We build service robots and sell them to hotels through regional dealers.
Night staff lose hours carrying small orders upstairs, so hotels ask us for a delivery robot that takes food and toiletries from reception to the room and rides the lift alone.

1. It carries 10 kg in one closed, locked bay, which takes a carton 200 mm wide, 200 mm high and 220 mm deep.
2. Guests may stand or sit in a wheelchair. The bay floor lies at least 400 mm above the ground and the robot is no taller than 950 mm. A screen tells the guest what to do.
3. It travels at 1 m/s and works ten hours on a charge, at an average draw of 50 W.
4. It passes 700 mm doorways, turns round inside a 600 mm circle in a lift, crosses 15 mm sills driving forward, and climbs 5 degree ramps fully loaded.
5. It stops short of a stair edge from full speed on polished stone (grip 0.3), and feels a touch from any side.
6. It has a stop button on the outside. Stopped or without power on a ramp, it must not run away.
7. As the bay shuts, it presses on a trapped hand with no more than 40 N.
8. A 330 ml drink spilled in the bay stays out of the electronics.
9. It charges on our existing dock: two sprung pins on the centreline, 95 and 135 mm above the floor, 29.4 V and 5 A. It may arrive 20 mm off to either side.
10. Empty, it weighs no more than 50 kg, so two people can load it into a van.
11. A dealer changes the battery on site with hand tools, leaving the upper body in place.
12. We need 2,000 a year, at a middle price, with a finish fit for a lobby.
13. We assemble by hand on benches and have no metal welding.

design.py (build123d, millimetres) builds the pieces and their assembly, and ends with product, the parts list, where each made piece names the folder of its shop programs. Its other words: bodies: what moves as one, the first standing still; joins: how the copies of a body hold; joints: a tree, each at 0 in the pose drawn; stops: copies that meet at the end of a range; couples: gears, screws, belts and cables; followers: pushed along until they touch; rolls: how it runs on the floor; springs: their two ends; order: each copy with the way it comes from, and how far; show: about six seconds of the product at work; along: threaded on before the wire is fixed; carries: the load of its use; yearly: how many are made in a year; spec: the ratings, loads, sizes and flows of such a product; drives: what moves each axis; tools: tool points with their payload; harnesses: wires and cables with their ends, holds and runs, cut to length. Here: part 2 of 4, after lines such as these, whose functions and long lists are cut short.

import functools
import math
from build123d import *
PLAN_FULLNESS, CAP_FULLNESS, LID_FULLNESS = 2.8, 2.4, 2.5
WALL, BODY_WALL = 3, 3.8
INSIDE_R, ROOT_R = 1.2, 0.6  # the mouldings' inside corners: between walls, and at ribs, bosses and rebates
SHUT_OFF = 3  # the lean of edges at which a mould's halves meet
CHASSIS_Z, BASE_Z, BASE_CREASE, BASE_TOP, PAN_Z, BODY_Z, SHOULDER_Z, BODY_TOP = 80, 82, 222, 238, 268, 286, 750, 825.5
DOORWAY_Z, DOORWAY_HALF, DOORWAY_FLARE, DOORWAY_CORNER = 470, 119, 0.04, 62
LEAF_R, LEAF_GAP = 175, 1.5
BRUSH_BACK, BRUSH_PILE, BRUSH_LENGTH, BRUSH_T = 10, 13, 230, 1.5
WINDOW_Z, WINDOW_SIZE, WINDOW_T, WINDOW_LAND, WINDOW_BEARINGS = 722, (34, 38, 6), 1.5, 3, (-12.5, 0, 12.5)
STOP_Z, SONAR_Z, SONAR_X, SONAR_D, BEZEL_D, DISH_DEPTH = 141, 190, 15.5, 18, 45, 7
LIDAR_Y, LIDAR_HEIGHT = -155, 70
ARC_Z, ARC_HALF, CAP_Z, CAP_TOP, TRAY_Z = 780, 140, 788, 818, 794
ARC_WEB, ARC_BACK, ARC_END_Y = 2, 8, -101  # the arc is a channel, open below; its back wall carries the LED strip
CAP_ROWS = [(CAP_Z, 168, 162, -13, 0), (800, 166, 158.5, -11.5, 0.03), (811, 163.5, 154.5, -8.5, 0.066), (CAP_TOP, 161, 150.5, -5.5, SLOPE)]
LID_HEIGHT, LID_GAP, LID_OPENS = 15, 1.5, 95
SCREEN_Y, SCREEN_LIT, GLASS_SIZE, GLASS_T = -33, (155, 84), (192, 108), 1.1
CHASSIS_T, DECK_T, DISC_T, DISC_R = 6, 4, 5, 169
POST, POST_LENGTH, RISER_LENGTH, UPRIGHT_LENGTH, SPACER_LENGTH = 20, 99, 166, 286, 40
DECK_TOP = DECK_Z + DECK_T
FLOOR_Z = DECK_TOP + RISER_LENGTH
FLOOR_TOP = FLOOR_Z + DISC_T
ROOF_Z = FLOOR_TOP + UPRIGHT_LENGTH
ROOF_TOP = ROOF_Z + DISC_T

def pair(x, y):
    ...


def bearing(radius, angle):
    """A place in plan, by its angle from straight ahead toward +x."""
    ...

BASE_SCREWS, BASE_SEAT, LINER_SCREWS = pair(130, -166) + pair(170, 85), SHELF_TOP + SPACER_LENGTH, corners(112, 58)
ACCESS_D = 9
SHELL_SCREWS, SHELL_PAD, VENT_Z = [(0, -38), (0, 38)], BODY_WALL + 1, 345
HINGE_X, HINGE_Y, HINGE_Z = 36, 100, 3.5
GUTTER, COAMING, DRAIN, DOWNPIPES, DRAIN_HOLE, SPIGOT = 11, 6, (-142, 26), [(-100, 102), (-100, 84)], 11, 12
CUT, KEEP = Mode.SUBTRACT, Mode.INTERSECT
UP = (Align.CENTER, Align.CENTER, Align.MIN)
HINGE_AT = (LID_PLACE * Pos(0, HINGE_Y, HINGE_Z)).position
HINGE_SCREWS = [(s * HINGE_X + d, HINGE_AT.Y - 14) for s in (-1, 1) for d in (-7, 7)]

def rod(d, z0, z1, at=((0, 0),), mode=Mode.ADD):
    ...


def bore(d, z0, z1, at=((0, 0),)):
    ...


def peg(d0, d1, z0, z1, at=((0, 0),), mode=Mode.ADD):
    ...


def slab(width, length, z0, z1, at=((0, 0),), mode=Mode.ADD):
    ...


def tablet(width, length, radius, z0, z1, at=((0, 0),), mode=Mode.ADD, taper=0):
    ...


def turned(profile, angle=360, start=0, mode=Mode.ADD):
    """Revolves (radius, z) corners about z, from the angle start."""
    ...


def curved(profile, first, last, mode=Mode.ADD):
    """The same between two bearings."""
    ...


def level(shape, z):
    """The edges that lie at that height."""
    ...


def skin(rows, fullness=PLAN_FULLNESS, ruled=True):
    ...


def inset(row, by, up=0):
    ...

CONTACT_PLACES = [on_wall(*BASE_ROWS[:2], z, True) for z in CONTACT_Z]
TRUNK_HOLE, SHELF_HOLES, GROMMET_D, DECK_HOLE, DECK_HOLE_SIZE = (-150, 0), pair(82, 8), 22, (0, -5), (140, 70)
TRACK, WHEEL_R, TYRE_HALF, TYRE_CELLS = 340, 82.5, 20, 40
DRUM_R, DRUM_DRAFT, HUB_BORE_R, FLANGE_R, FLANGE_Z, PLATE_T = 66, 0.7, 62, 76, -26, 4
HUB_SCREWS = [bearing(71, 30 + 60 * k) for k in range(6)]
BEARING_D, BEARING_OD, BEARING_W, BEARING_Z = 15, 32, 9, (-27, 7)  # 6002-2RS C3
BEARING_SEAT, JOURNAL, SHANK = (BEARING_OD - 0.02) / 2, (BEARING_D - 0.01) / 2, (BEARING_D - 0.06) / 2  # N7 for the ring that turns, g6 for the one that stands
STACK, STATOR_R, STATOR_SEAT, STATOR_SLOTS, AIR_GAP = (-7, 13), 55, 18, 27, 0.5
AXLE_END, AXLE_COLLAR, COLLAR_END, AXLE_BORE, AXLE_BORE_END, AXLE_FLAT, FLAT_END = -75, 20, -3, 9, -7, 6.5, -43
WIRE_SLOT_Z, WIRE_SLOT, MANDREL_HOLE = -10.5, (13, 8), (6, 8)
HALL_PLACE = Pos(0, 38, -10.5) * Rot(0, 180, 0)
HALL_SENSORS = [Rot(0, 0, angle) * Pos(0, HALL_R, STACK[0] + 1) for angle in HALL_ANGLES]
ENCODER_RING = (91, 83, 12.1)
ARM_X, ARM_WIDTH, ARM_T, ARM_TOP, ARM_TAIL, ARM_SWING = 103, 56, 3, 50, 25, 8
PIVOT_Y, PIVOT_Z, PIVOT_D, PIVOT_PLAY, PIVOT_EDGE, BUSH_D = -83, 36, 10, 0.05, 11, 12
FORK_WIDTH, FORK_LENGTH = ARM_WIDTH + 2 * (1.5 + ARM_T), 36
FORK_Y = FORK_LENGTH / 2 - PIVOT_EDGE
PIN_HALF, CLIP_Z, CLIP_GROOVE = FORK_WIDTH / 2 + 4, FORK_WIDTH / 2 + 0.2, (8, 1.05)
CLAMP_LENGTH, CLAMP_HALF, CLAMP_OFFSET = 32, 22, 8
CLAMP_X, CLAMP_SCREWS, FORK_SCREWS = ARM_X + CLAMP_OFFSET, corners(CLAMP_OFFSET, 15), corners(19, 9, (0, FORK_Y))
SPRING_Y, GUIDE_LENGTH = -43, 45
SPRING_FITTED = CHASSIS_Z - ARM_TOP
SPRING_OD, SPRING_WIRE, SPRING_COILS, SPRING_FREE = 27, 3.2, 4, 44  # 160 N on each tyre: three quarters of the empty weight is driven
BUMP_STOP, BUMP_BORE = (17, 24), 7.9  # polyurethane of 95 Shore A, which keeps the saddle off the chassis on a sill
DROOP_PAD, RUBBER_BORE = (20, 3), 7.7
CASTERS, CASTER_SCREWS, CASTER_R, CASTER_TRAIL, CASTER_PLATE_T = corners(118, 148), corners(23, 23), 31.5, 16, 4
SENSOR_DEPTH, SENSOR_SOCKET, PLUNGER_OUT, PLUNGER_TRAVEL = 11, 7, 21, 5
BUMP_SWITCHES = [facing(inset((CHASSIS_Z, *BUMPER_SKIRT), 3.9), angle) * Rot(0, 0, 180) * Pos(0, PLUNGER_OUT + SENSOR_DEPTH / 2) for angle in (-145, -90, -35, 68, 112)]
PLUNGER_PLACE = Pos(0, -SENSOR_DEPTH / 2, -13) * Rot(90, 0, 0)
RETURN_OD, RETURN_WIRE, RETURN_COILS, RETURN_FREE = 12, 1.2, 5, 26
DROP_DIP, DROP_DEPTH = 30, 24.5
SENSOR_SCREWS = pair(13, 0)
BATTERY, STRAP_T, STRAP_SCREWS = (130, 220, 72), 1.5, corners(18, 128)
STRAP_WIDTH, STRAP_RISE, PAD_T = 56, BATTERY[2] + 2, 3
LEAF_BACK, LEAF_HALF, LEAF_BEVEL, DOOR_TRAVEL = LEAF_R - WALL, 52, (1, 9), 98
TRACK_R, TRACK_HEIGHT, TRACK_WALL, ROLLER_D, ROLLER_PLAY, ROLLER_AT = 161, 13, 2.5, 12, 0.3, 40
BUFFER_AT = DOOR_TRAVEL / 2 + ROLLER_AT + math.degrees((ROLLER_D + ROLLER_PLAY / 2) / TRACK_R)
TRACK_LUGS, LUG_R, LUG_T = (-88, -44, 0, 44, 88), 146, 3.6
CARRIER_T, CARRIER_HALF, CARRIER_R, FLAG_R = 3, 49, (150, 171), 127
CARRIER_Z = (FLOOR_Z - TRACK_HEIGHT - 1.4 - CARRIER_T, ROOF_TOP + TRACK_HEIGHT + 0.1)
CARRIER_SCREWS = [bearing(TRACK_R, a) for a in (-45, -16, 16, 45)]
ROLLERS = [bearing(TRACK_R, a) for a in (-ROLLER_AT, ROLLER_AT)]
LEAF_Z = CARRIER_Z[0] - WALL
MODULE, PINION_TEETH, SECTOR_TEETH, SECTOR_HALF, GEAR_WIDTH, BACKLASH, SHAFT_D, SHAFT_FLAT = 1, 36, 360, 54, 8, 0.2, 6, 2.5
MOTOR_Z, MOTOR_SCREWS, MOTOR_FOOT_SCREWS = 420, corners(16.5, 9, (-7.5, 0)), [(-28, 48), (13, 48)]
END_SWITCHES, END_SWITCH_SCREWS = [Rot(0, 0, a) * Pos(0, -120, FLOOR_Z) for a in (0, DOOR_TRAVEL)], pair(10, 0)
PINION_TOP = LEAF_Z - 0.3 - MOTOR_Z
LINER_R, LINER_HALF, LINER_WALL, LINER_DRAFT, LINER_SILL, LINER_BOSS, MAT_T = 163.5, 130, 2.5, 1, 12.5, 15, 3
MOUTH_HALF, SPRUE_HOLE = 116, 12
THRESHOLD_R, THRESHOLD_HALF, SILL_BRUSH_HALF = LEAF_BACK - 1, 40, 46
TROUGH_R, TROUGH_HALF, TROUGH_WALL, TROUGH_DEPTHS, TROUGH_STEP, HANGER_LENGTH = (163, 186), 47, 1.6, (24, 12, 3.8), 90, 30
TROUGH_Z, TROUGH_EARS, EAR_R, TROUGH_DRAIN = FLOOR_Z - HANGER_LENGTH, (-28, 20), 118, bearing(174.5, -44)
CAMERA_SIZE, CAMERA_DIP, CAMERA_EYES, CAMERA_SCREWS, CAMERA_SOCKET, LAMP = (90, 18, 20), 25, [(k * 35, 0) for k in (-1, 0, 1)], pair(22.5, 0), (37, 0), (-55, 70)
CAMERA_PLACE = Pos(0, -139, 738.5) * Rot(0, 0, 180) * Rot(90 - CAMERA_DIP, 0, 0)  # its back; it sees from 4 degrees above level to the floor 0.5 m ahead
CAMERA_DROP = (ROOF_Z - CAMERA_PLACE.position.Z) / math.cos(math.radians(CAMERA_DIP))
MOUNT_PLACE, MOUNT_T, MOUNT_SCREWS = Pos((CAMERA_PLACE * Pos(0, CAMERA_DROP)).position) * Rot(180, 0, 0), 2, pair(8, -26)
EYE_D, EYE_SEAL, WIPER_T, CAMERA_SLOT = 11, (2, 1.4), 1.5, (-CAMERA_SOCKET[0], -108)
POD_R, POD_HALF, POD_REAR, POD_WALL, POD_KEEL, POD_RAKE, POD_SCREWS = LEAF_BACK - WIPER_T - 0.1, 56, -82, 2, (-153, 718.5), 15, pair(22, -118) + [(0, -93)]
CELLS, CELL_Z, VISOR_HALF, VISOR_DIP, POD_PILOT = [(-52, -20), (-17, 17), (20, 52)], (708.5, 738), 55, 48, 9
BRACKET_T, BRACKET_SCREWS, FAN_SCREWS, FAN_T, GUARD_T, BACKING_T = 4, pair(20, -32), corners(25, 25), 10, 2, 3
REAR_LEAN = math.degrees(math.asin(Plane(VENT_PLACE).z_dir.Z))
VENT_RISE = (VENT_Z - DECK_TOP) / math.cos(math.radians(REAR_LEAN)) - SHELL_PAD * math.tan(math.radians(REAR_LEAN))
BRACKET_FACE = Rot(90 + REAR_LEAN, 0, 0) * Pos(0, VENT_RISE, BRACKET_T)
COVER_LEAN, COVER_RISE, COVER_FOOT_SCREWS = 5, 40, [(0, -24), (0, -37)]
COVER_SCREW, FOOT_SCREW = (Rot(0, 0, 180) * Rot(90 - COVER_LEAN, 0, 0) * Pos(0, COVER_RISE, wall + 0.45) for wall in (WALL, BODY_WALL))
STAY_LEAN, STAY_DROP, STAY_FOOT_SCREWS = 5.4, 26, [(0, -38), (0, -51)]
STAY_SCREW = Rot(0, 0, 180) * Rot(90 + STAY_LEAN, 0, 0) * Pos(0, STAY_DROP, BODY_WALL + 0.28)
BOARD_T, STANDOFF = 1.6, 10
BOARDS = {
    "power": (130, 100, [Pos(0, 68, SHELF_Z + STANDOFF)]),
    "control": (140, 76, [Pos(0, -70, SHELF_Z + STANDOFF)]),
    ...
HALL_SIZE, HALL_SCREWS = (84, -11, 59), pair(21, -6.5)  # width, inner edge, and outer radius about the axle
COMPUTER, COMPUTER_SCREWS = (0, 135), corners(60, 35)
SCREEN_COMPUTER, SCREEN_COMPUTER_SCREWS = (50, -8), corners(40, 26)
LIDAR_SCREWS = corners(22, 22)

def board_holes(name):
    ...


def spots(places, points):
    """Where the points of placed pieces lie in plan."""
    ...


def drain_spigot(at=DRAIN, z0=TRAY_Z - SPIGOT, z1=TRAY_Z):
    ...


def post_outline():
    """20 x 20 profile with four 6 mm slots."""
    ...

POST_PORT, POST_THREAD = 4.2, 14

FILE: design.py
def profile_post(length):
    with BuildPart() as post:
        with BuildSketch():
            Polygon(*post_outline(), align=None)
            Circle(POST_PORT / 2, mode=CUT)
        extrude(amount=length)
        bore(5, 0, POST_THREAD)
        bore(5, length - POST_THREAD, length)
    return post.part


def make_post():
    return profile_post(POST_LENGTH)


def make_riser():
    return profile_post(RISER_LENGTH)


def make_upright():
    return profile_post(UPRIGHT_LENGTH)


def folded(plane, line, t, width):
    """Sheet whose middle follows the corners of line, with an inside radius of one thickness, width wide across the plane."""
    points = [Vector(p) for p in line]
    normals = [(b - a).normalized().rotate(Axis.Z, 90) for a, b in zip(points, points[1:])]
    mitres = [normals[0], *[(m + n) / (1 + m.dot(n)) for m, n in zip(normals, normals[1:])], normals[-1]]
    left, right = ([p + m * side * t / 2 for p, m in zip(points, mitres)] for side in (1, -1))
    with BuildSketch(plane) as section:
        Polygon(*right, *left[::-1], align=None)
        for k, (m, n) in enumerate(zip(normals, normals[1:]), 1):
            inner, outer = (left[k], right[k]) if m.cross(n).Z > 0 else (right[k], left[k])
            fillet(section.vertices().sort_by_distance(inner)[0], t)
            fillet(section.vertices().sort_by_distance(outer)[0], 2 * t)
    extrude(section.sketch, width / 2, both=True)


def channel(width, height, t):
    x = (width - t) / 2
    return [(-x, height), (-x, t / 2), (x, t / 2), (x, height)]


def cross_hole(d, y, z):
    with Locations((0, y, z)):
        Cylinder(d / 2, 200, rotation=(0, 90, 0), mode=CUT)


def make_battery_tray():
    with BuildPart() as tray:
        folded(Plane.XZ, channel(BATTERY[0] + 1.5 + 2 * STRAP_T, 16, STRAP_T), STRAP_T, BATTERY[1] + 56)
        bore(4.5, 0, STRAP_T, STRAP_SCREWS)
    return tray.part


PACK_END = BATTERY[1] / 2 + 0.3 + STRAP_T / 2


def make_battery_stop():
    t, y = STRAP_T, -PACK_END
    with BuildPart() as stop:
        folded(Plane.YZ, [(y - 27, t / 2), (y, t / 2), (y, STRAP_RISE + 10)], t, BATTERY[0] - 8)
        slab(STRAP_WIDTH + 1.5, 2 * t, STRAP_RISE - 1, STRAP_RISE + t, [(0, y)], CUT)
        bore(4.5, 0, t, STRAP_SCREWS[:2])
    return stop.part


def make_battery_strap():
    """Its tongue goes into the stop's slot, so that two screws free it; the pack then lifts 20 and draws out rearward over the sensors' leads."""
    t, y, top = STRAP_T, PACK_END, STRAP_RISE + STRAP_T / 2
    with BuildPart() as strap:
        folded(Plane.YZ, [(-y - 7, top), (y, top), (y, t / 2), (y + 27, t / 2)], t, STRAP_WIDTH)
        bore(4.5, 0, t, STRAP_SCREWS[2:])
    return strap.part


def make_battery_pad():
    with BuildPart() as pad:
        tablet(50, 25, 4, 0, PAD_T)
    return pad.part


def leaning_angle(degrees, foot, rise, width, t=BRACKET_T):
    lean = math.radians(degrees)
    knee = Vector(-t / 2 * (1 / math.cos(lean) + math.tan(lean)), t / 2)
    folded(Plane.YZ, [(-foot, t / 2), knee, knee + Vector(-math.sin(lean), math.cos(lean)) * rise], t, width)


def make_cover_bracket():
    with BuildPart() as bracket:
        leaning_angle(COVER_LEAN, 44, COVER_RISE + 7, 14)
        with Locations(COVER_SCREW):
            Cylinder(2, 20, mode=CUT)
        bore(4.5, 0, BRACKET_T, COVER_FOOT_SCREWS)
    return bracket.part


def make_shell_stay():
    with BuildPart() as stay:
        leaning_angle(-STAY_LEAN, 58, STAY_DROP + 6, 16)
        with Locations(STAY_SCREW):
            Cylinder(2, 20, mode=CUT)
        bore(4.5, 0, BRACKET_T, STAY_FOOT_SCREWS)
    return stay.part


def make_camera_mount():
    with BuildPart() as mount:
        leaning_angle(CAMERA_DIP, 33, CAMERA_DROP + 6, 56, MOUNT_T)
        tablet(20, 30, 2, 0, MOUNT_T, pair(25, -29), CUT)  # room for the driver
        with Locations(*[MOUNT_PLACE.inverse() * CAMERA_PLACE * Pos(at) for at in CAMERA_SCREWS]):
            Cylinder(1.7, 3 * MOUNT_T, mode=CUT)
        bore(3, 0, MOUNT_T, MOUNT_SCREWS)
    return mount.part


def make_hinge_plate():
    y = HINGE_SCREWS[0][1]
    with BuildPart() as plate:  # spreads a push on the open lid over the tray's floor
        tablet(2 * HINGE_X + 38, 50, 5, 0, BACKING_T, [(0, y - 17)])
        tablet(36, 50, 8, 0, BACKING_T, [(0, y - 32)], CUT)
        bore(3.4, 0, BACKING_T, HINGE_SCREWS)
    return plate.part


def make_wall_bracket():
    t = BRACKET_T
    with BuildPart() as bracket:
        leaning_angle(REAR_LEAN, 40, VENT_RISE + 46, 64)
        with BuildSketch(Plane(BRACKET_FACE)):
            Circle(27)
            with Locations(*FAN_SCREWS, *SHELL_SCREWS):
                Circle(2)
        extrude(amount=-t, mode=CUT)
        bore(4.5, 0, t, BRACKET_SCREWS)
    return bracket.part


# ---- Suspension. Fork and arm hang under the chassis with their flanges down
def make_pivot_fork():
    with BuildPart() as fork:
        folded(Plane.XZ.offset(-FORK_Y), channel(FORK_WIDTH, CHASSIS_Z - PIVOT_Z + PIVOT_EDGE, ARM_T), ARM_T, FORK_LENGTH)
        bore(6.6, 0, ARM_T, FORK_SCREWS)
        cross_hole(PIVOT_D, 0, CHASSIS_Z - PIVOT_Z)
    return fork.part


def make_arm():
    nose = PIVOT_Y - PIVOT_EDGE
    with BuildPart() as arm:  # drilled for the saddle of either side
        folded(Plane.XZ.offset(-(nose + ARM_TAIL) / 2), channel(ARM_WIDTH, ARM_TOP - PIVOT_Z + PIVOT_EDGE, ARM_T), ARM_T, ARM_TAIL - nose)
        cross_hole(BUSH_D, PIVOT_Y, ARM_TOP - PIVOT_Z)
        bore(6.6, 0, ARM_T, sorted({(x + s * CLAMP_OFFSET, y) for x, y in CLAMP_SCREWS for s in (-1, 1)}))
        tablet(10, 14, 3.5, 0, ARM_T, [(0, SPRING_Y + 0.5)], CUT)
    return arm.part


def make_pivot_pin():
    r, (groove, width) = (PIVOT_D - PIVOT_PLAY) / 2, CLIP_GROOVE
    half = [(r, CLIP_Z), (groove / 2, CLIP_Z), (groove / 2, CLIP_Z + width), (r, CLIP_Z + width), (r, PIN_HALF - 0.8), (r - 0.8, PIN_HALF)]
    with BuildPart() as pin:  # grooves for DIN 6799 8
        turned([(0, -PIN_HALF), *[(x, -z) for x, z in half[::-1]], *half, (1.27, PIN_HALF), (0, PIN_HALF - 2.2)])
    return pin.part


SADDLE_DEPTH, CAP_DEPTH, CLAMP_GAP = WHEEL_R - ARM_TOP, 14, 0.5


def clamp_half(low, high, hole):
    """Half of the split block, along x; the axle's flat lies against the upper one."""
    with BuildPart() as half:
        with BuildSketch(Plane.YZ) as section:
            with Locations((0, (low + high) / 2)):
                RectangleRounded(2 * CLAMP_HALF, high - low, 1)
            with BuildSketch(mode=CUT):
                Circle(SHANK)
                with Locations((0, AXLE_FLAT + 5)):
                    Rectangle(20, 10, mode=CUT)
        extrude(section.sketch, CLAMP_LENGTH / 2, both=True)
        bore(hole, low, high, CLAMP_SCREWS)
    return half.part


def make_axle_saddle():
    return clamp_half(-SADDLE_DEPTH, -CLAMP_GAP, 6)


def make_axle_cap():
    return clamp_half(CLAMP_GAP, CAP_DEPTH, 6.6)


def tube(outer, inner, length):
    with BuildPart() as piece:
        rod(outer, 0, length)
        bore(inner, 0, length)
    return piece.part


def make_spring():
    return tube(SPRING_OD, SPRING_OD - 2 * SPRING_WIRE, SPRING_FITTED)


def make_bumper_spring():
    return tube(RETURN_OD, RETURN_OD - 2 * RETURN_WIRE, PLUNGER_OUT)


def make_bump_stop():
    return tube(BUMP_STOP[0], BUMP_BORE, BUMP_STOP[1])


def make_droop_pad():
    return tube(DROOP_PAD[0], RUBBER_BORE, DROOP_PAD[1])


# ---- Hub motor
def axle_profile():
    """From the hollow end to the outer one. The stator's seat is knurled; 0.2 at the outer shoulder takes up the lengths' scatter."""
    r, seat, collar, (inner, outer) = SHANK, STATOR_SEAT / 2 + 0.02, AXLE_COLLAR / 2, BEARING_Z
    return [(r - 0.5, AXLE_END), (r, AXLE_END + 0.5), (r, inner - 1), (JOURNAL, inner - 0.5), (JOURNAL, inner + BEARING_W), (collar, inner + BEARING_W), (collar, COLLAR_END),
            (seat, COLLAR_END), (seat, outer - 0.6), (seat - 0.4, outer - 0.2), (JOURNAL, outer - 0.2), (JOURNAL, outer + BEARING_W - 0.5), (r - 0.5, outer + BEARING_W)]


def make_axle():
    """A 15 mandrel stands in the hole of its outer end and leads the hub's bearing on, before the magnets reach the stator."""
    profile, (d, depth) = axle_profile(), MANDREL_HOLE
    tip = profile[-1][1]
    with BuildPart() as axle:
        turned([(AXLE_BORE / 2, AXLE_END), *profile, (d / 2, tip), (d / 2, tip - depth), (0, tip - depth - 0.3 * d), (0, AXLE_BORE_END + 0.3 * AXLE_BORE), (AXLE_BORE / 2, AXLE_BORE_END)])
        slab(20, 10, AXLE_END, FLAT_END, [(0, AXLE_FLAT + 5)], CUT)
        with BuildSketch(Plane.XZ):
            with Locations((0, WIRE_SLOT_Z)):
                SlotOverall(*WIRE_SLOT, rotation=90)
        extrude(amount=-AXLE_COLLAR, mode=CUT)
    return axle.part


def hub_cuts():
    """The two turned contours: flange face with the magnet ring's seat, and the bearing seat."""
    seat, z = BEARING_SEAT, BEARING_Z[1]
    return ([(FLANGE_R + 1, FLANGE_Z), (HUB_BORE_R + 0.5, FLANGE_Z), (HUB_BORE_R, FLANGE_Z + 0.5), (HUB_BORE_R, STACK[1]), (HUB_BORE_R - 3, STACK[1])],
            [(seat + 1, z - 0.5), (seat, z + 0.5), (seat, z + BEARING_W), (seat - 3, z + BEARING_W)])


def hub_casting():
    seat, z, h = BEARING_SEAT, BEARING_Z[1], TYRE_HALF
    with BuildPart() as casting:  # open in the middle, for the mandrel and for pushing the axle out
        turned([(seat - 2.9, h), (seat - 2.5, z + 8.5), (seat - 0.8, z + 8.5), (seat - 0.4, z), (seat + 3.5, z), (seat + 4, h - 4.5), (seat + 5.5, h - 3),
                (HUB_BORE_R - 3, h - 3), (HUB_BORE_R - 1.5, h - 4.5), (HUB_BORE_R - 0.4, FLANGE_Z - 0.5), (FLANGE_R, FLANGE_Z - 0.5), (FLANGE_R - 0.3, -h),
                (DRUM_R, -h), (DRUM_R - DRUM_DRAFT, h - 1), (DRUM_R - DRUM_DRAFT - 1, h)])
    return casting.part


def make_hub():
    casting = hub_casting()
    with BuildPart() as hub:
        add(casting)
        for cut in hub_cuts():
            turned([*cut, (cut[-1][0], cut[0][1] - 2), (cut[0][0], cut[0][1] - 2)], mode=CUT)
        bore(4, FLANGE_Z, -TYRE_HALF, HUB_SCREWS)
    return hub.part


def end_plate_cuts():
    """The three turned contours: the pilot with the joint face, the encoder ring's seat, and the bearing seat."""
    seat, z, pilot, ring_seat = BEARING_SEAT, BEARING_Z[0], HUB_BORE_R - 0.03, ENCODER_RING[0] / 2 + 0.05
    return ([(pilot - 1, FLANGE_Z + 3.5), (pilot, FLANGE_Z + 2.5), (pilot, FLANGE_Z), (FLANGE_R + 1, FLANGE_Z)],
            [(ring_seat + 1, FLANGE_Z + 2.5), (ring_seat, FLANGE_Z + 1.5), (ring_seat, FLANGE_Z), (ring_seat - 6, FLANGE_Z)],
            [(seat + 1, z + BEARING_W + 0.5), (seat, z + BEARING_W - 0.5), (seat, z), (seat - 3, z)])


def end_plate_casting():
    seat, z, face, back, r = BEARING_SEAT, BEARING_Z[0], FLANGE_Z, FLANGE_Z - PLATE_T, ENCODER_RING[0] / 2
    with BuildPart() as casting:
        turned([(seat - 2.7, back), (FLANGE_R, back), (FLANGE_R - 0.2, face + 0.5), (HUB_BORE_R + 0.6, face + 0.5), (HUB_BORE_R + 0.4, face + 3), (HUB_BORE_R - 2.5, face + 3),
                (HUB_BORE_R - 3.5, face - 0.5), (r + 3, face - 0.5), (r + 2, face + 2), (r - 0.3, face + 2), (r - 0.6, face + 0.5), (r - 4.3, face + 0.5), (r - 5.3, face - 0.5),
                (seat + 5.5, face - 0.5), (seat + 4, face + 1), (seat + 3.5, z + BEARING_W), (seat - 0.4, z + BEARING_W), (seat - 0.8, z + 0.5), (seat - 2.5, z + 0.5)])
    return casting.part


def make_end_plate():
    casting = end_plate_casting()
    with BuildPart() as plate:
        add(casting)
        for cut in end_plate_cuts():
            turned([*cut, (cut[-1][0], cut[0][1] + 2), (cut[0][0], cut[0][1] + 2)], mode=CUT)
        bore(4.5, FLANGE_Z - PLATE_T, FLANGE_Z, HUB_SCREWS)
    return plate.part


CELL_R, CELL_D = 73.5, 6.5


def make_tyre():
    h = TYRE_HALF
    with BuildPart() as tyre:  # solid rubber with a ring of cells
        turned([(DRUM_R, -h), (WHEEL_R, -h), (WHEEL_R, h), (DRUM_R - DRUM_DRAFT, h)])
        fillet(tyre.edges().filter_by(GeomType.CIRCLE).group_by(SortBy.RADIUS)[-1], 4)
        bore(CELL_D, -h, h, [bearing(CELL_R, k * 360 / TYRE_CELLS) for k in range(TYRE_CELLS)])
    return tyre.part


# ---- Bay and door
def liner_block(wall):
    with BuildPart() as block:
        for z in (wall, UPRIGHT_LENGTH - 0.5 + wall):
            grow = z * math.tan(math.radians(LINER_DRAFT)) - wall
            with BuildSketch(Plane.XY.offset(z)) as plan:
                Circle(LINER_R + grow)
                Rectangle(2 * (LINER_HALF + grow), 400, mode=KEEP)
                fillet(plan.vertices(), 12 + grow)
        loft(ruled=True)
        fillet(level(block.part, wall), INSIDE_R if wall else LINER_WALL)
    return block.part


def liner_mouth():
    top = MOUTH_HALF + (300 - LINER_SILL) * math.tan(math.radians(SHUT_OFF))
    with BuildPart() as opening:
        with BuildSketch(Plane.XZ.offset(90)) as mouth:
            Polygon((-MOUTH_HALF, LINER_SILL), (MOUTH_HALF, LINER_SILL), (top, 300), (-top, 300), align=None)
            fillet(mouth.vertices().group_by(Axis.Y)[0], 6)
        extrude(amount=100)
    return opening.part


def liner_outside():
    block, mouth, top = liner_block(0), liner_mouth(), LINER_SILL
    with BuildPart() as outside:
        add(block)
        curved([(LINER_R - 1, top - 2.8), (THRESHOLD_R - 0.2, top - 2.3), (THRESHOLD_R, top), (LINER_R - 1, top)], -THRESHOLD_HALF, THRESHOLD_HALF)  # the threshold runs out to the leaf
        fillet(outside.edges(Select.NEW).sort_by(Axis.Z)[0], ROOT_R)
        add(mouth, mode=CUT)
        peg(5, 4.5, -1, LINER_BOSS + 1, LINER_SCREWS, CUT)
    return outside.part


def liner_room():
    block = liner_block(LINER_WALL)
    with BuildPart() as room:  # the screws sit on bosses higher than the sill, so the floor is a tight pan of half a litre
        add(block)
        peg(9.6, 9, 0, LINER_BOSS, LINER_SCREWS, CUT)
        fillet(room.edges(Select.LAST).group_by(Axis.Z)[0], ROOT_R)
    return room.part


def make_liner():
    outside, room = liner_outside(), liner_room()
    with BuildPart() as liner:  # 21 litres
        add(outside)
        add(room, mode=CUT)
    return liner.part


def make_mat():
    with BuildPart() as mat:
        with BuildSketch() as plan:
            Circle(LINER_R - LINER_WALL - INSIDE_R)
            Rectangle(2 * (LINER_HALF - LINER_WALL - INSIDE_R), 400, mode=KEEP)
            fillet(plan.vertices(), 12)
        extrude(amount=MAT_T)
        bore(11, 0, MAT_T, LINER_SCREWS)
    return mat.part


def make_sill_brush():
    """With the door open its pile stands out to the surround's sill and closes the leaf's slot."""
    root, tip, z = LINER_R + 0.2, LEAF_BACK - 0.1, DOORWAY_Z - FLOOR_TOP
    with BuildPart() as brush:
        curved([(root, 0.5), (root + BRUSH_T, 0.5), (root + BRUSH_T, z - 2), (tip - 3.5, z - 3), (tip - 1.6, z - 5.5), (tip - 1.2, z - 9), (tip, z - 9), (tip, z - 4.5),
                (tip - 2.5, z - 1.2), (root + BRUSH_T, z), (root + BRUSH_T, 8.5), (root, 8.5)], -SILL_BRUSH_HALF, SILL_BRUSH_HALF)
    return brush.part


def trough_block(wall):
    """The floor falls toward -x, to the drain; the other end is shallow and passes over the motor's bracket."""
    (inner, outer), (deep, step, shallow), end = TROUGH_R, TROUGH_DEPTHS, bearing(TROUGH_R[1], TROUGH_HALF)[0]
    with BuildPart() as block:
        curved([(inner + wall, 0), (inner + wall + 0.6, -deep), (outer - wall - 0.6, -deep), (outer - wall, 0)], -TROUGH_HALF - 2, TROUGH_HALF + 2)
        for s in (-1, 1):
            split(bisect_by=Plane(Rot(0, 0, s * TROUGH_HALF) * Rot(0, s * 91.5, 0)).offset(-wall), keep=Keep.BOTTOM)
        fillet(block.edges() - level(block.part, 0) - level(block.part, -deep), 2 * TROUGH_WALL - wall)
        with BuildSketch(Plane.XZ) as floor:
            Polygon((-end, 1), (-end, wall - deep), (TROUGH_STEP - 12 - wall / 3, wall - step), (TROUGH_STEP - wall / 3, wall - shallow), (end + 1, wall - shallow), (end + 1, 1), align=None)
            fillet(floor.vertices().sort_by(Axis.X)[2:4], 2 * TROUGH_WALL)
        extrude(amount=outer + 1, both=True, mode=KEEP)
        fillet(block.edges(Select.NEW), 1.5 * TROUGH_WALL - wall)
    return block.part


def make_drip_tray():
    """It hangs under the leaf's slot, below the sector, and drains to the floor."""
    outside, room, reach = trough_block(0), trough_block(TROUGH_WALL), TROUGH_R[0] + 1 - EAR_R
    floor = room.find_intersection_points(Axis((*TROUGH_DRAIN, -1), (0, 0, -1)))[-1][0].Z
    spigot = drain_spigot(TROUGH_DRAIN, -TROUGH_DEPTHS[0] - SPIGOT, floor - 0.5)
    with BuildPart() as ear:
        tablet(14, reach + 7, 3, -2.5, 0, [(0, -EAR_R - (reach - 7) / 2)], taper=-1)
        slab(14, 6, -2.4, 0, [(0, 3 - EAR_R - reach)])
        with BuildSketch(Plane.YZ):
            Polygon((-EAR_R - 7, -2), (-EAR_R - reach, -2), (-EAR_R - reach, -5.4), align=None)
        extrude(amount=0.7, both=True)
        bore(4.5, -3, 0, [(0, -EAR_R)])
    with BuildPart() as tray:
        add(outside)
        add([ear.part.rotate(Axis.Z, angle) for angle in TROUGH_EARS])
        add(room, mode=CUT)
        bore(4.2, floor - 3, floor + 1, [TROUGH_DRAIN])
        add(spigot)
    return tray.part


LEAF_FLANGES = (LEAF_Z, CARRIER_Z[1] + CARRIER_T)
WINDOW_GATE = Plane((WINDOW_SIZE[0] / 2 - 2, -math.sqrt((LEAF_R - WINDOW_T) ** 2 - WINDOW_SIZE[0] ** 2 / 4), WINDOW_Z), z_dir=(0, 1, 0))


def window_blank(left, right, grow, outer, inner):
    """A camera window's outline from left to right, grown in height, between two radii about the door's axis."""
    _, height, radius = WINDOW_SIZE
    with BuildPart() as blank:
        curved([(inner, LEAF_Z), (outer, LEAF_Z), (outer, ARC_Z), (inner, ARC_Z)], -LEAF_HALF, LEAF_HALF)
        with BuildSketch(Plane.XZ):
            with Locations(((left + right) / 2, WINDOW_Z)):
                RectangleRounded(right - left, height + 2 * grow, radius + grow)
        extrude(amount=outer + 1, mode=KEEP)
    return blank.part


def make_camera_window():
    """Gloss black like the leaf, and clear to infrared. Projector and imagers have one each, and the leaf's bars between them stop stray light."""
    pane = window_blank(-WINDOW_SIZE[0] / 2, WINDOW_SIZE[0] / 2, 0, LEAF_R, LEAF_R - WINDOW_T)
    with BuildPart() as window:  # flush in the leaf
        add(pane)
        with BuildSketch(WINDOW_GATE):  # a flat pad on the back takes the gate
            Circle(0.8)
        extrude(amount=-WINDOW_T / 2)
    return window.part

def leaf_moulding():
    inner, root, top, (bevel, drop), seats = TRACK_R - 7, LEAF_BACK, ARC_Z - 1, LEAF_BEVEL, []
    for middle in WINDOW_BEARINGS:
        left, *_, right = sorted(bearing(r, middle + s * math.degrees(math.asin(WINDOW_SIZE[0] / 2 / r)))[0] for s in (-1, 1) for r in (LEAF_R, LEAF_R - WINDOW_T))
        seats += [window_blank(left - 0.2, right + 0.2, 0.2, LEAF_R + 1, LEAF_R - WINDOW_T - 0.1), window_blank(left + 0.4, right - 0.4, -WINDOW_LAND, LEAF_R, root - 1)]
    with BuildPart() as leaf:
        curved([(root, LEAF_Z), (LEAF_R, LEAF_Z), (LEAF_R, top - drop), (LEAF_R - bevel, top), (root, top)], -LEAF_HALF, LEAF_HALF)
        with BuildSketch(Plane.XY.offset(FLOOR_Z - 5)):  # the closing edge leads in over brush and wiper
            Polygon(bearing(root + 1.6, -LEAF_HALF - 0.1), bearing(root - 0.5, -LEAF_HALF + 2), bearing(root - 0.5, -LEAF_HALF - 0.1), align=None)
        extrude(amount=ROOF_TOP - FLOOR_Z, mode=CUT)
        for z in LEAF_FLANGES:  # drafted flanges with flat screw seats
            curved([(inner, z + 0.7), (root + 1, z + 0.3), (root + 1, z + WALL - 0.3), (inner, z + WALL - 0.7)], -LEAF_HALF, LEAF_HALF)
            with BuildSketch(Plane.XY.offset(z)):
                with Locations(*[(x, y - 11) for x, y in CARRIER_SCREWS]):
                    SlotOverall(29, 7, rotation=90)
                Circle(root + 1, mode=KEEP)
            extrude(amount=WALL)
        for seat in seats:
            add(seat, mode=CUT)
    return leaf.part


def make_door_leaf():
    moulding = leaf_moulding()
    with BuildPart() as leaf:
        add(moulding)
        for z in LEAF_FLANGES:
            bore(3.4, z, z + WALL, CARRIER_SCREWS)
    return leaf.part


BULKHEAD = Plane(CAMERA_PLACE).offset(-CAMERA_SIZE[2] - EYE_SEAL[1])


def pod_block(wall):
    """The cup round the camera and its plug, open above; its floor rises toward the rear."""
    with BuildPart() as block:
        tablet(2 * (POD_HALF - wall), 120, 5 - wall, ROOF_Z, ROOF_Z - 40, [(0, POD_REAR - 60 - wall)], taper=1.5)
        split(bisect_by=Plane(Pos(0, *POD_KEEL) * Rot(POD_RAKE, 0, 0)).offset(wall))
        split(bisect_by=BULKHEAD.offset(wall - POD_WALL))
        if wall:
            peg(2 * (POD_R - wall) - 0.8, 2 * (POD_R - wall), ROOF_Z - 40, ROOF_Z, mode=KEEP)
            fillet(block.edges() - level(block.part, ROOF_Z), wall / 2)
        else:
            fillet(block.faces().sort_by(Axis.Z)[0].edges().sort_by(Axis.Y)[1:], 2.5)
    return block.part


def visor_block(left, right, low, high, draft=0):
    """From the cup out to the leaf, over a floor that dips as the camera's lowest rays do."""
    dip = math.tan(math.radians(VISOR_DIP))
    with BuildPart() as block:
        with BuildSketch(Plane.XZ.offset(POD_R + 1)):
            with Locations(((left + right) / 2, high - 25)):
                Rectangle(right - left, 50)
        extrude(amount=-30, taper=draft)
        curved([(POD_R + 15, low - 15 * dip), (POD_R + 15, ROOF_Z), (POD_R - 30, ROOF_Z), (POD_R - 30, low + 30 * dip)], -LEAF_HALF, LEAF_HALF, KEEP)
    return block.part


def pod_outside():
    low, high = CELL_Z
    cup, visor = pod_block(0), visor_block(-VISOR_HALF, VISOR_HALF, low - WALL, high + WALL)
    cells = [visor_block(*cell, low, high, 1).split(BULKHEAD.offset(-POD_WALL), Keep.BOTTOM) for cell in CELLS]
    with BuildPart() as outside:
        add([cup, visor])
        rod(2 * POD_R, low - 10, ROOF_Z, mode=KEEP)
        fillet(outside.edges().filter_by(Axis.X).filter_by_position(Axis.Z, POD_KEEL[1], high + WALL + 1).sort_by(Axis.Y)[:2], ROOT_R)  # the visor's roots
        add([cell.fillet(POD_WALL / 2, cell.edges() - cell.faces().sort_by(Axis.Y)[0].edges()) for cell in cells], mode=CUT)
        fillet(outside.edges(Select.NEW), ROOT_R / 2)
        peg(3.8, 3.2, POD_KEEL[1], ROOF_Z - POD_PILOT - POD_WALL, POD_SCREWS, CUT)  # the bosses are cored from below
        for eye in CAMERA_EYES:
            with Locations(Pos(BULKHEAD.from_local_coords(eye)) * Rot(90, 0, 0)):
                Cylinder(EYE_D / 2, 12, mode=CUT)
            fillet(outside.edges(Select.NEW).filter_by(GeomType.ELLIPSE).sort_by(Axis.Y)[0], ROOT_R / 2)
    return outside.part


def pod_room():
    block = pod_block(POD_WALL)
    with BuildPart() as room:
        add(block)
        peg(6.8, 6, POD_KEEL[1], ROOF_Z, POD_SCREWS, CUT)
        peg(2.2, 2.4, ROOF_Z - POD_PILOT, ROOF_Z, POD_SCREWS)
    return room.part


def make_camera_housing():
    """It shuts camera, plug and cable slot off from the bay. Each eye looks through a cell of its own, from the foam seal on the camera to the felt wiper on the leaf."""
    outside, room = pod_outside(), pod_room()
    with BuildPart() as housing:
        add(outside)
        add(room, mode=CUT)
    return housing.part


def make_camera_seal():
    with BuildPart() as seal:
        tablet(*CAMERA_SIZE[:2], 6, 0, EYE_SEAL[0])
        bore(EYE_D, 0, EYE_SEAL[0], CAMERA_EYES)
    return seal.part


def wiper_bearing(x):
    return math.degrees(math.asin(x / POD_R))


def make_camera_wiper():
    low, high = CELL_Z
    band = lambda z0, z1: [(POD_R, z0), (POD_R + WIPER_T, z0), (POD_R + WIPER_T, z1), (POD_R, z1)]
    with BuildPart() as wiper:
        curved(band(low - WALL, high + WALL), -wiper_bearing(VISOR_HALF), wiper_bearing(VISOR_HALF))
        for cell in CELLS:
            curved(band(low, high), *map(wiper_bearing, cell), CUT)
    return wiper.part


def make_door_track():
    half, end = (ROLLER_D + ROLLER_PLAY) / 2, BUFFER_AT + 4
    wall = [(half + TRACK_WALL + 0.1, 0), (half + TRACK_WALL - 0.1, TRACK_HEIGHT), (half + 0.06, TRACK_HEIGHT), (half - 0.06, TRACK_WALL)]
    with BuildPart() as track:
        curved([(TRACK_R + x, z) for x, z in wall] + [(TRACK_R - x, z) for x, z in wall[::-1]], -end, end)
        with BuildSketch(Plane.XY.offset(1)):  # walls behind the buffers
            with Locations(*[Rot(0, 0, s * BUFFER_AT) * Pos(s * (ROLLER_D + 0.8 + TRACK_WALL) / 2, -TRACK_R) for s in (-1, 1)]):
                Rectangle(TRACK_WALL, 2 * half + TRACK_WALL)
        extrude(amount=TRACK_HEIGHT - 3, taper=0.7)
        fillet(level(track.part, TRACK_WALL).filter_by(lambda edge: edge.length > 2 * ROLLER_D), INSIDE_R)
        peg(15, 14.8, 0, LUG_T, [bearing(LUG_R, a) for a in TRACK_LUGS])
        bore(4.5, 0, LUG_T, [bearing(LUG_R, a) for a in TRACK_LUGS])
    return track.part


def make_door_buffer():
    with BuildPart() as buffer:
        rod(ROLLER_D + 1, 0, 8)
    return buffer.part


def make_carrier():
    """The upper one slides on its track's rims and bears the door's 7 N; the lower one hangs clear."""
    with BuildPart() as carrier:
        curved([(CARRIER_R[0], 0), (CARRIER_R[1], 0), (CARRIER_R[1], CARRIER_T), (CARRIER_R[0], CARRIER_T)], -CARRIER_HALF, CARRIER_HALF)
        slab(8, 30, 0, CARRIER_T, [(0, -FLAG_R - 15)])  # flag for the end switches
        fillet(carrier.edges().filter_by(Axis.Z), 2)
        bore(3, 0, CARRIER_T, CARRIER_SCREWS + ROLLERS)
    return carrier.part


ROLLER_W = 5.8


def make_roller():
    r = ROLLER_D / 2
    with BuildPart() as roller:
        turned([(2.1, 0), (r - 0.6, 0), (r - 0.05, 0.6), (r, ROLLER_W / 2), (r - 0.05, ROLLER_W - 0.6), (r - 0.6, ROLLER_W), (2.1, ROLLER_W)])
    return roller.part


def flanks(teeth, middle):
    """Root, pitch and tip points of both involute flanks of the tooth at that bearing."""
    pitch, pressure = MODULE * teeth / 2, math.radians(20)
    involute = lambda a: math.tan(a) - a
    half = lambda r: math.degrees((math.pi * MODULE - BACKLASH) / 4 / pitch + involute(pressure) - involute(math.acos(min(pitch * math.cos(pressure) / r, 1))))
    radii = (pitch - 1.25 * MODULE, pitch, pitch + MODULE)
    return [bearing(r, middle - half(r)) for r in radii], [bearing(r, middle + half(r)) for r in radii[::-1]]


def make_sector():
    pitch, inner = MODULE * SECTOR_TEETH / 2, TRACK_R - 7
    teeth = [p for k in range(-SECTOR_HALF, SECTOR_HALF + 1) for flank in flanks(SECTOR_TEETH, k * 360 / SECTOR_TEETH) for p in flank[::2]]
    with BuildPart() as sector:  # acetal, which keeps its backlash in damp air
        with BuildSketch():
            Polygon((0, 0), bearing(pitch - 1.25, -SECTOR_HALF - 1), *teeth, bearing(pitch - 1.25, SECTOR_HALF + 1), align=None)
            Circle(inner, mode=CUT)
        extrude(amount=-GEAR_WIDTH)
        peg(2 * pitch - 8, 2 * pitch - 8.4, -GEAR_WIDTH, -WALL, mode=CUT)
        bore(3.4, -WALL, 0, CARRIER_SCREWS)
    return sector.part


def make_pinion():
    sides = [flank for k in range(PINION_TEETH) for flank in flanks(PINION_TEETH, (k + 0.5) * 360 / PINION_TEETH)]
    with BuildPart() as pinion:
        with BuildSketch():
            with BuildLine():
                for flank, following in zip(sides, sides[1:] + sides[:1]):
                    ThreePointArc(*flank)
                    Line(flank[-1], following[0])
            make_face()
            with BuildSketch(mode=CUT):  # the gear motor's D shaft
                Circle(SHAFT_D / 2)
                with Locations((0, SHAFT_FLAT + 1)):
                    Rectangle(SHAFT_D, 2, mode=CUT)
        extrude(amount=-GEAR_WIDTH)
    return pinion.part


def make_motor_bracket():
    t, foot = BRACKET_T, DECK_TOP - MOTOR_Z
    with BuildPart() as bracket:  # slotted feet set the mesh
        folded(Plane.YZ.offset(-7.5), [(-16, t / 2), (26, t / 2), (26, foot + t / 2), (58, foot + t / 2)], t, 64)
        bore(12, 0, t)
        bore(3.4, 0, t, MOTOR_SCREWS)
        tablet(4.5, 6.5, 1.8, foot, foot + t, MOTOR_FOOT_SCREWS, CUT)
    return bracket.part


# ---- Boards
def bare_board(width, length, holes):
    with BuildPart() as board:
        tablet(width, length, 2, 0, BOARD_T)
        bore(3.2, 0, BOARD_T, holes)
    return board.part


def make_power_board():
    return bare_board(*BOARDS["power"][:2], board_holes("power"))


def make_control_board():
    return bare_board(*BOARDS["control"][:2], board_holes("control"))


def make_driver_board():
    return bare_board(*BOARDS["driver"][:2], board_holes("driver"))


def make_door_board():
    return bare_board(*BOARDS["door"][:2], board_holes("door"))


def make_head_board():
    return bare_board(*BOARDS["head"][:2], board_holes("head"))


def make_hall_board():
    width, foot, radius = HALL_SIZE
    with BuildPart() as board:
        with BuildSketch() as plan:
            with Locations((0, -HALL_PLACE.position.Y)):
                Circle(radius)
            with Locations((0, foot)):
                Rectangle(width, radius, align=(Align.CENTER, Align.MIN), mode=KEEP)
            fillet(plan.vertices(), 2)
        extrude(amount=BOARD_T)
        bore(3.2, 0, BOARD_T, HALL_SCREWS)
    return board.part


# ---- Bought parts
def screw(d, length, head_d, head_h, crown=0.55):
    with BuildPart() as piece:
        turned([(0, -length), (0.4 * d, -length), (d / 2, 0.1 * d - length), (d / 2, 0), (head_d / 2, 0), (head_d / 2, head_h * (1 - crown) * 0.8), (head_d / 2 * (1 - crown * 0.8), head_h), (0, head_h)])
        with BuildSketch(Plane.XY.offset(head_h)):
            RegularPolygon(0.36 * d, 6)
        extrude(amount=-0.55 * head_h, mode=CUT)
    return piece.part


def countersunk_screw():
    with BuildPart() as piece:
        turned([(0, -16), (2, -16), (2.5, -15.5), (2.5, -3.1), (5.6, 0), (0, 0)])
        with BuildSketch():
            RegularPolygon(1.75, 6)
        extrude(amount=-2, mode=CUT)
    return piece.part


def hexagon(flats, z0, z1):
    with BuildSketch(Plane.XY.offset(z0)) as plan:
        RegularPolygon(flats / 2, 6, major_radius=False)
    extrude(plan.sketch, z1 - z0)


def nut(d, flats, height):
    with BuildPart() as piece:
        hexagon(flats, 0, height)
        bore(d, 0, height)
    return piece.part


def lathe_part(*profile):
    with BuildPart() as piece:
        turned(profile)
    return piece.part


def shoulder_screw(d, length, thread, reach, head_d, head_h):
    """The shoulder stands on z = 0."""
    with BuildPart() as piece:
        rod(thread, -reach, 0)
        rod(d, 0, length)
        rod(head_d, length, length + head_h)
        with BuildSketch(Plane.XY.offset(length + head_h)):
            RegularPolygon(0.29 * d, 6)
        extrude(amount=-0.6 * head_h, mode=CUT)
    return piece.part


def hexagon_spacer(length):
    with BuildPart() as spacer:
        hexagon(7, 0, length)
        rod(4, -DISC_T, 0)
        bore(4, length - 9, length)
    return spacer.part


def grommet(t):
    r = GROMMET_D / 2
    return lathe_part((r - 2, -2), (r + 1, -2), (r + 2, 0), (r, 0), (r, t), (r + 2, t), (r + 1, t + 2), (r - 2, t + 2))


def make_roof_plug():
    r = ACCESS_D / 2
    return lathe_part((0, -1.5), (r - 0.5, -1.5), (r + 0.5, -0.3), (r + 0.5, 0), (r, 0), (r, DISC_T), (r + 2, DISC_T), (r + 1.5, DISC_T + 1.2), (0, DISC_T + 1.2))


def make_edge_trim():
    """The plate's edge lies at y = 0, the plate toward +y."""
    with BuildPart() as trim:
        slab(32, 8, -1.2, DECK_T + 1.2, [(0, 2.8)])
        fillet(trim.edges().filter_by(Axis.X).group_by(Axis.Y)[0], 2)
        slab(32, 8, 0.1, DECK_T - 0.1, [(0, 4)], CUT)
    return trim.part


def make_clip():
    with BuildPart() as clip:
        rod(16, 0, 1)
        bore(CLIP_GROOVE[0], 0, 1)
        slab(6.6, 10, 0, 1, [(0, -5)], CUT)
    return clip.part


def make_stator():
    low, high = STACK
    with BuildPart() as stator:
        turned([(STATOR_SEAT / 2, COLLAR_END), (13, COLLAR_END), (13, 1), (28, 1), (28, low), (35, low), (35, high), (28, high), (28, 5), (13, 5), (13, 6), (STATOR_SEAT / 2, 6)])
        with BuildSketch(Plane.XY.offset(low)):
            with PolarLocations(44, STATOR_SLOTS, -90):
                Rectangle(20, 4)
            with PolarLocations(STATOR_R - 1, STATOR_SLOTS, -90):
                Rectangle(4, 10.4)
            Circle(STATOR_R, mode=KEEP)
        extrude(amount=high - low)
        with Locations((0, 0, (low + high) / 2)):
            with PolarLocations(44, STATOR_SLOTS, -90):
                Box(14, 7.8, high - low + 5)  # coils
        with Locations(*[place * Pos(0, 0.7) for place in HALL_SENSORS]):
            Box(4.2, 3, 6.4, mode=CUT)  # seats of the Hall sensors
        posts = spots([HALL_PLACE], HALL_SCREWS)
        rod(6, HALL_PLACE.position.Z, low + 2, posts)
        bore(3, HALL_PLACE.position.Z, low + 1.5, posts)
    return stator.part


def make_hall_sensor():
    with BuildPart() as sensor:  # flat TO-92 in a slot's mouth, 0.65 from the magnets; its legs are drawn as far as the board
        slab(4, 1.5, 0, 3.1)
        slab(0.45, 0.4, HALL_PLACE.position.Z - HALL_SENSORS[0].position.Z, 0, [(k * 1.27, 0) for k in (-1, 0, 1)])
    return sensor.part


def make_magnet_ring():
    with BuildPart() as rotor:
        rod(2 * HUB_BORE_R - 0.08, *STACK)
        bore(2 * (STATOR_R + AIR_GAP), *STACK)
        with Locations((0, 0, sum(STACK) / 2)):
            with PolarLocations(STATOR_R + 1, 30):
                Box(5, 1, 30, mode=CUT)
    return rotor.part


def make_caster_plate():
    with BuildPart() as plate:
        tablet(60, 60, 7, CHASSIS_Z - CASTER_PLATE_T, CHASSIS_Z)
        rod(42, 71, CHASSIS_Z - CASTER_PLATE_T)
        rod(10, 60, 71)
        bore(6.6, 70, CHASSIS_Z, CASTER_SCREWS)
    return plate.part


def make_caster_fork():
    with BuildPart() as fork:
        rod(42, 65, 70.9)
        with BuildSketch(Plane.YZ):
            Polygon((-14, 66), (-14, 54), (CASTER_TRAIL - 8, CASTER_R - 9), (CASTER_TRAIL + 10, CASTER_R - 9), (CASTER_TRAIL + 10, CASTER_R + 10), (18, 66), align=None)
        extrude(amount=7, both=True)
        bore(10.1, 59.9, 71)
        cross_hole(8.1, CASTER_TRAIL, CASTER_R)
    return fork.part


def make_caster_wheels():
    half = [(4, 7.1), (10, 7.1), (10, 8), (CASTER_R - 2, 8), (CASTER_R, 10), (CASTER_R, 21), (CASTER_R - 2, 23), (24, 23), (22, 20), (0, 20)]
    return lathe_part(*[(r, -z) for r, z in half[::-1]], *half)


def socket(width, length, z0, z1, at=(0, 0)):
    """A shrouded header whose mouth is at z1."""
    slab(width + 1.6, length + 1.6, min(z0, z1), max(z0, z1), [at])
    slab(width, length, *sorted((z1, z1 + math.copysign(4.5, z0 - z1))), [at], CUT)


def floor_sensor(depth):
    tablet(34, SENSOR_DEPTH, 3, -3, 0)
    slab(18, SENSOR_DEPTH, -depth, 0)
    bore(3.4, -3, 0, SENSOR_SCREWS)
    socket(8.2, 4.8, 0, SENSOR_SOCKET)


def make_bump_switch():
    with BuildPart() as switch:
        floor_sensor(20)
        with Locations(PLUNGER_PLACE):
            Cylinder(4.5, PLUNGER_OUT - PLUNGER_TRAVEL - 3, align=UP)
        with Locations(PLUNGER_PLACE * Pos(0, 0, -PLUNGER_TRAVEL)):
            Cylinder(2.55, PLUNGER_OUT, align=UP, mode=CUT)
    return switch.part


def make_bump_plunger():
    return lathe_part((0, 0), (2.5, 0), (2.5, PLUNGER_OUT - 1), (1.2, PLUNGER_OUT), (0, PLUNGER_OUT))


def make_drop_sensor():
    face = Plane(Pos(0, -2.5, 3.6 - DROP_DEPTH) * Rot(90 + DROP_DIP, 0, 0))
    with BuildPart() as sensor:
        floor_sensor(DROP_DEPTH)
        split(bisect_by=face, keep=Keep.BOTTOM)
        with Locations(*[Location(face) * Pos(at) for at in pair(4.5, 0)]):
            Cylinder(3, 1, mode=CUT)
    return sensor.part


def make_battery():
    with BuildPart() as battery:
        slab(*BATTERY[:2], 0, BATTERY[2])
        fillet(battery.edges(), 4)
    return battery.part


def make_lidar():
    with BuildPart() as lidar:
        tablet(56, 56, 6, 0, 44)
        peg(54, 50, 44, LIDAR_HEIGHT)
        bore(3, 0, 7, LIDAR_SCREWS)
        slab(6, 9, 12, 16.4, [(-28, 0)], CUT)
    return lidar.part


def make_sonar_head():
    r = SONAR_D / 2
    with BuildPart() as head:  # the sleeve's bead catches behind the wall
        turned([(0, -16), (r - 0.3, -16), (r - 0.3, -6), (r + 0.5, -3.6), (r + 0.5, -3.2), (r, -3.2), (r, -1), (r + 0.8, -1), (r + 0.5, -0.2), (r - 2, -0.2), (r - 2, -0.8), (0, -0.8)])
        socket(6.2, 4.8, -16, -21)
    return head.part


def make_stop_button():
    seat = -DISH_DEPTH
    with BuildPart() as button:  # 4.5 of room for its stroke of 4; finger and thumb turn it free by its hollows
        turned([(0, -32), (10, -32), (10, -16), (11, -16), (11, seat), (14, seat), (14, seat + 1), (9, seat + 1), (9, seat + 5.5), (15, seat + 5.5), (15, 5.5), (13.5, 6.6), (0, 7)])
        peg(7, 10, 2, 7, pair(7.5, 0), CUT)
        socket(12.6, 6, -32, -37)
    return button.part


def make_panel_button():
    with BuildPart() as button:
        turned([(0, -12), (8, -12), (8, 0), (9.5, 0), (9, 1.5), (6, 1.5), (6, 1), (0, 1)])
        socket(6.2, 4.8, -12, -17)
    return button.part


def make_service_port():
    with BuildPart() as port:
        turned([(0, -12), (8, -12), (8, 0), (9.5, 0), (9, 1.5), (0, 1.5)])
        tablet(8.4, 2.6, 1.2, -5, 1.5, mode=CUT)  # USB-C
        socket(10.2, 4.8, -12, -17)
    return port.part


COMPUTER_PORTS = {"lidar": (-44, 6.6, 4.4, 3), "camera": (-28, 12.5, 5.1, 12), "net": (-10, 12, 8, 13), "speaker": (8, 6.2, 4.8, 4.5), "link": (24, 8.2, 4.8, 4.5), "power": (41, 7.7, 6, 5)}


def make_computer():
    with BuildPart() as computer:
        tablet(132, 100, 4, 0, 3)
        tablet(108, 100, 4, 0, 30)
        slab(2, 96, 30, 44, [(x, 0) for x in range(-48, 49, 8)])
        bore(4.5, 0, 3, COMPUTER_SCREWS)
        for x, width, height, depth in COMPUTER_PORTS.values():
            slab(width, 2 * depth, 17 - height / 2, 17 + height / 2, [(x, -50)], CUT)
    return computer.part


SCREEN_PORTS = {"screen": (-12, 22), "net": (-28, -6), "link": (-8, -22), "service": (20, -22)}
AERIAL_PORTS = [(30, 14), (30, 4), (30, -6)]


def make_screen_computer():
    with BuildPart() as computer:
        tablet(90, 62, 3, 0, 3)
        slab(70, 58, 0, 8)
        for at in SCREEN_PORTS.values():
            slab(16, 4.6, 4, 8, [at], CUT)
        bore(3.4, 0, 3, SCREEN_COMPUTER_SCREWS)
    return computer.part


def make_fan():
    with BuildPart() as fan:
        tablet(60, 60, 4, 0, FAN_T)
        bore(56, 0, FAN_T)
        rod(24, 0, FAN_T - 1)
        with Locations((0, 0, FAN_T / 2)):
            with PolarLocations(20, 7):
                Box(17, 1, 8, rotation=(40, 0, 0))
        bore(4.5, 0, FAN_T, FAN_SCREWS)
    return fan.part


def make_fan_guard():
    with BuildPart() as guard:
        with BuildSketch():
            RectangleRounded(60, 60, 4)
            for r in (28, 22, 16):
                Circle(r, mode=CUT)
                Circle(r - 4.5)
            Rectangle(58, 2)
            Rectangle(2, 58)
        extrude(amount=GUARD_T)
        bore(4.5, 0, GUARD_T, FAN_SCREWS)
    return guard.part


def make_speaker():
    with BuildPart() as speaker:
        tablet(60, 60, 4, 0, 6)
        peg(54, 32, 6, 14)
        rod(32, 14, 20)
        peg(50, 18, 0, 9, mode=CUT)
        bore(4.5, 0, 6, FAN_SCREWS)
    return speaker.part


def make_door_motor():
    with BuildPart() as motor:
        tablet(46, 32, 3, -25, 0, [(-8, 0)])
        with Locations((-31, 3, -12.5)):
            Cylinder(12.2, 42, rotation=(0, -90, 0), align=UP)
        bore(3, -6, 0, MOTOR_SCREWS)
        bore(8.06, -18, 0)
    return motor.part


def make_door_motor_shaft():
    seat = PINION_TOP - GEAR_WIDTH
    with BuildPart() as shaft:
        rod(8, -17.95, seat)
        rod(SHAFT_D - 0.02, seat, PINION_TOP - 0.4)
        slab(8, 2, seat, PINION_TOP, [(0, SHAFT_FLAT + 0.99)], CUT)
        bore(3, PINION_TOP - 8, PINION_TOP)
    return shaft.part


def make_end_switch():
    flag = CARRIER_Z[0] - FLOOR_Z
    with BuildPart() as switch:
        tablet(28, 10, 2, -LUG_T, 0)
        slab(10, 20, flag - 6, 0, [(0, -5)])
        slab(10, 11, flag - 1.5, flag + CARRIER_T + 1.5, [(0, -10)], CUT)
        socket(8.2, 4.8, flag - 6, flag - 11)
        bore(3.4, -LUG_T, 0, END_SWITCH_SCREWS)
    return switch.part


def make_camera():
    width, height, depth = CAMERA_SIZE
    with BuildPart() as camera:
        tablet(width, height, 6, -depth, 0)
        bore(10, -depth, 0.5 - depth, CAMERA_EYES)
        bore(3, -6, 0, CAMERA_SCREWS)
        tablet(8.4, 2.6, 1.2, -6.5, 0, [CAMERA_SOCKET], CUT)  # USB-C
    return camera.part


def make_bay_lamp():
    with BuildPart() as lamp:
        peg(44, 50, -6, 0)
        socket(6.2, 4.8, 0, 8)
    return lamp.part


def make_screen():
    under = LID_HEIGHT - WALL
    with BuildPart() as screen:
        slab(165, 100, under - 5, under, [(0, SCREEN_Y)])
        tablet(*SCREEN_LIT, 1, under, LID_HEIGHT - GLASS_T, [(0, SCREEN_Y)])
        slab(70, 40, under - 9, under - 5, [(0, SCREEN_Y + 30)])
    return screen.part


def plain_sheet(width, length, t, radius=1):
    with BuildPart() as piece:
        tablet(width, length, radius, 0, t)
    return piece.part


def make_led_strip():
    top = CAP_ROWS[0]
    with BuildPart() as strip:  # its back sticks on the arc's back wall, and it shines outward
        add(skin([inset(top, ARC_BACK - 1.5, -7.6), inset(top, ARC_BACK - 1.6, -2.6)], CAP_FULLNESS))
        add(skin([inset(top, ARC_BACK + 0.12, -9), inset(top, ARC_BACK - 0.03, -ARC_WEB)], CAP_FULLNESS), mode=CUT)
        slab(2 * ARC_HALF - 12, 200, ARC_Z, CAP_Z, [(0, -150)], KEEP)
    return strip.part


def make_doorway_brush():
    with BuildPart() as brush:
        slab(BRUSH_LENGTH, BRUSH_BACK, 0, BRUSH_T, [(0, -BRUSH_BACK / 2)])
        slab(BRUSH_LENGTH, BRUSH_PILE, 0.25, BRUSH_T - 0.25, [(0, BRUSH_PILE / 2)])
    return brush.part


def make_tie_mount():
    with BuildPart() as mount:
        tablet(13, 13, 1.5, 0, 1)
        slab(4, 9, 1, 3.6)
        slab(4, 5, 1, 2.4, mode=CUT)
    return mount.part


def make_hinge_foot():
    floor, reach = TRAY_Z + WALL - HINGE_AT.Z, HINGE_SCREWS[0][1] - HINGE_AT.Y
    with BuildPart() as foot:
        tablet(22, 12, 2, floor, floor + 5, [(0, reach)])
        with BuildSketch(Plane.YZ):
            Polygon((reach - 2, floor + 1), (reach + 2, floor + 1), (1, 0), (-3, 0), align=None)
            Circle(3.5)
            Circle(2, mode=CUT)
        extrude(amount=4, both=True)
        bore(3, floor, floor + 5, pair(7, reach))
    return foot.part


def make_hinge_leaf():
    with BuildPart() as leaf:
        tablet(22, 36, 2, -1, 1, [(0, -9)])
        Cylinder(3, 22, rotation=(0, 90, 0))
        slab(8.2, 18, -4, 4, [(0, 2)], CUT)
        Cylinder(2, 22, rotation=(0, 90, 0))
        with Locations((0, 8, -0.55)):
            Cylinder(1.5, 20, rotation=(0, 90, 0))  # stop pin
        bore(3.2, -1, 1, pair(7, -22))
    return leaf.part


# ---- Where the copies stand: for each piece, its places by what they serve
OVER, HUNG = Rot(180, 0, 0), Rot(0, 180, 0)
ACROSS = Location(Plane.YZ)
SIDES = {"right": -1, "left": 1}


def at(points, z, turn=Location()):
    return [Pos(x, y, z) * turn for x, y in points]


def on(places, *inner):
    return [place * spot for place in places for spot in inner]


def one(*places):
    return {"all": list(places)}


def wheels(*inner, use="wheel"):
    return {f"{side} {use}": on([Rot(0, 0, 90 - 90 * s) * Pos(TRACK / 2, 0, WHEEL_R) * ACROSS], *inner) for side, s in SIDES.items()}


def arms(*inner, x=ARM_X):
    return {f"{side} arm": on([Pos(s * x, 0, 0)], *inner) for side, s in SIDES.items()}


HERE = Location()
PIVOT = Pos(0, PIVOT_Y, PIVOT_Z) * ACROSS
BOTH_ENDS = (HERE, Rot(0, 180, 0))
TRACK_PLACES = {"lower": [Pos(0, 0, FLOOR_Z) * Rot(0, 0, DOOR_TRAVEL / 2) * Rot(0, 180, 0)], "upper": [Pos(0, 0, ROOF_TOP) * Rot(0, 0, DOOR_TRAVEL / 2)]}
ROLLER_PLACES = {"lower": at(ROLLERS, CARRIER_Z[0] + CARRIER_T), "upper": at(ROLLERS, CARRIER_Z[1], OVER)}
BEARINGS = wheels(Pos(0, 0, BEARING_Z[0]), use="plate") | wheels(Pos(0, 0, BEARING_Z[1]), use="hub")
CONTACTS = on(CONTACT_PLACES, Pos(0, 0, -1))
PLUNGERS = on(BUMP_SWITCHES, PLUNGER_PLACE)
TERMINAL_Z = 1 - WALL - 3.28
GUIDE_END = CHASSIS_Z - GUIDE_LENGTH
AERIALS = [(104, 14), (104, -10), (104, -34)]
ALONG_X = Rot(0, 0, 90)
LINER_SIDE = Pos(-LINER_HALF, 0, FLOOR_TOP) * Rot(0, -LINER_DRAFT, 0)
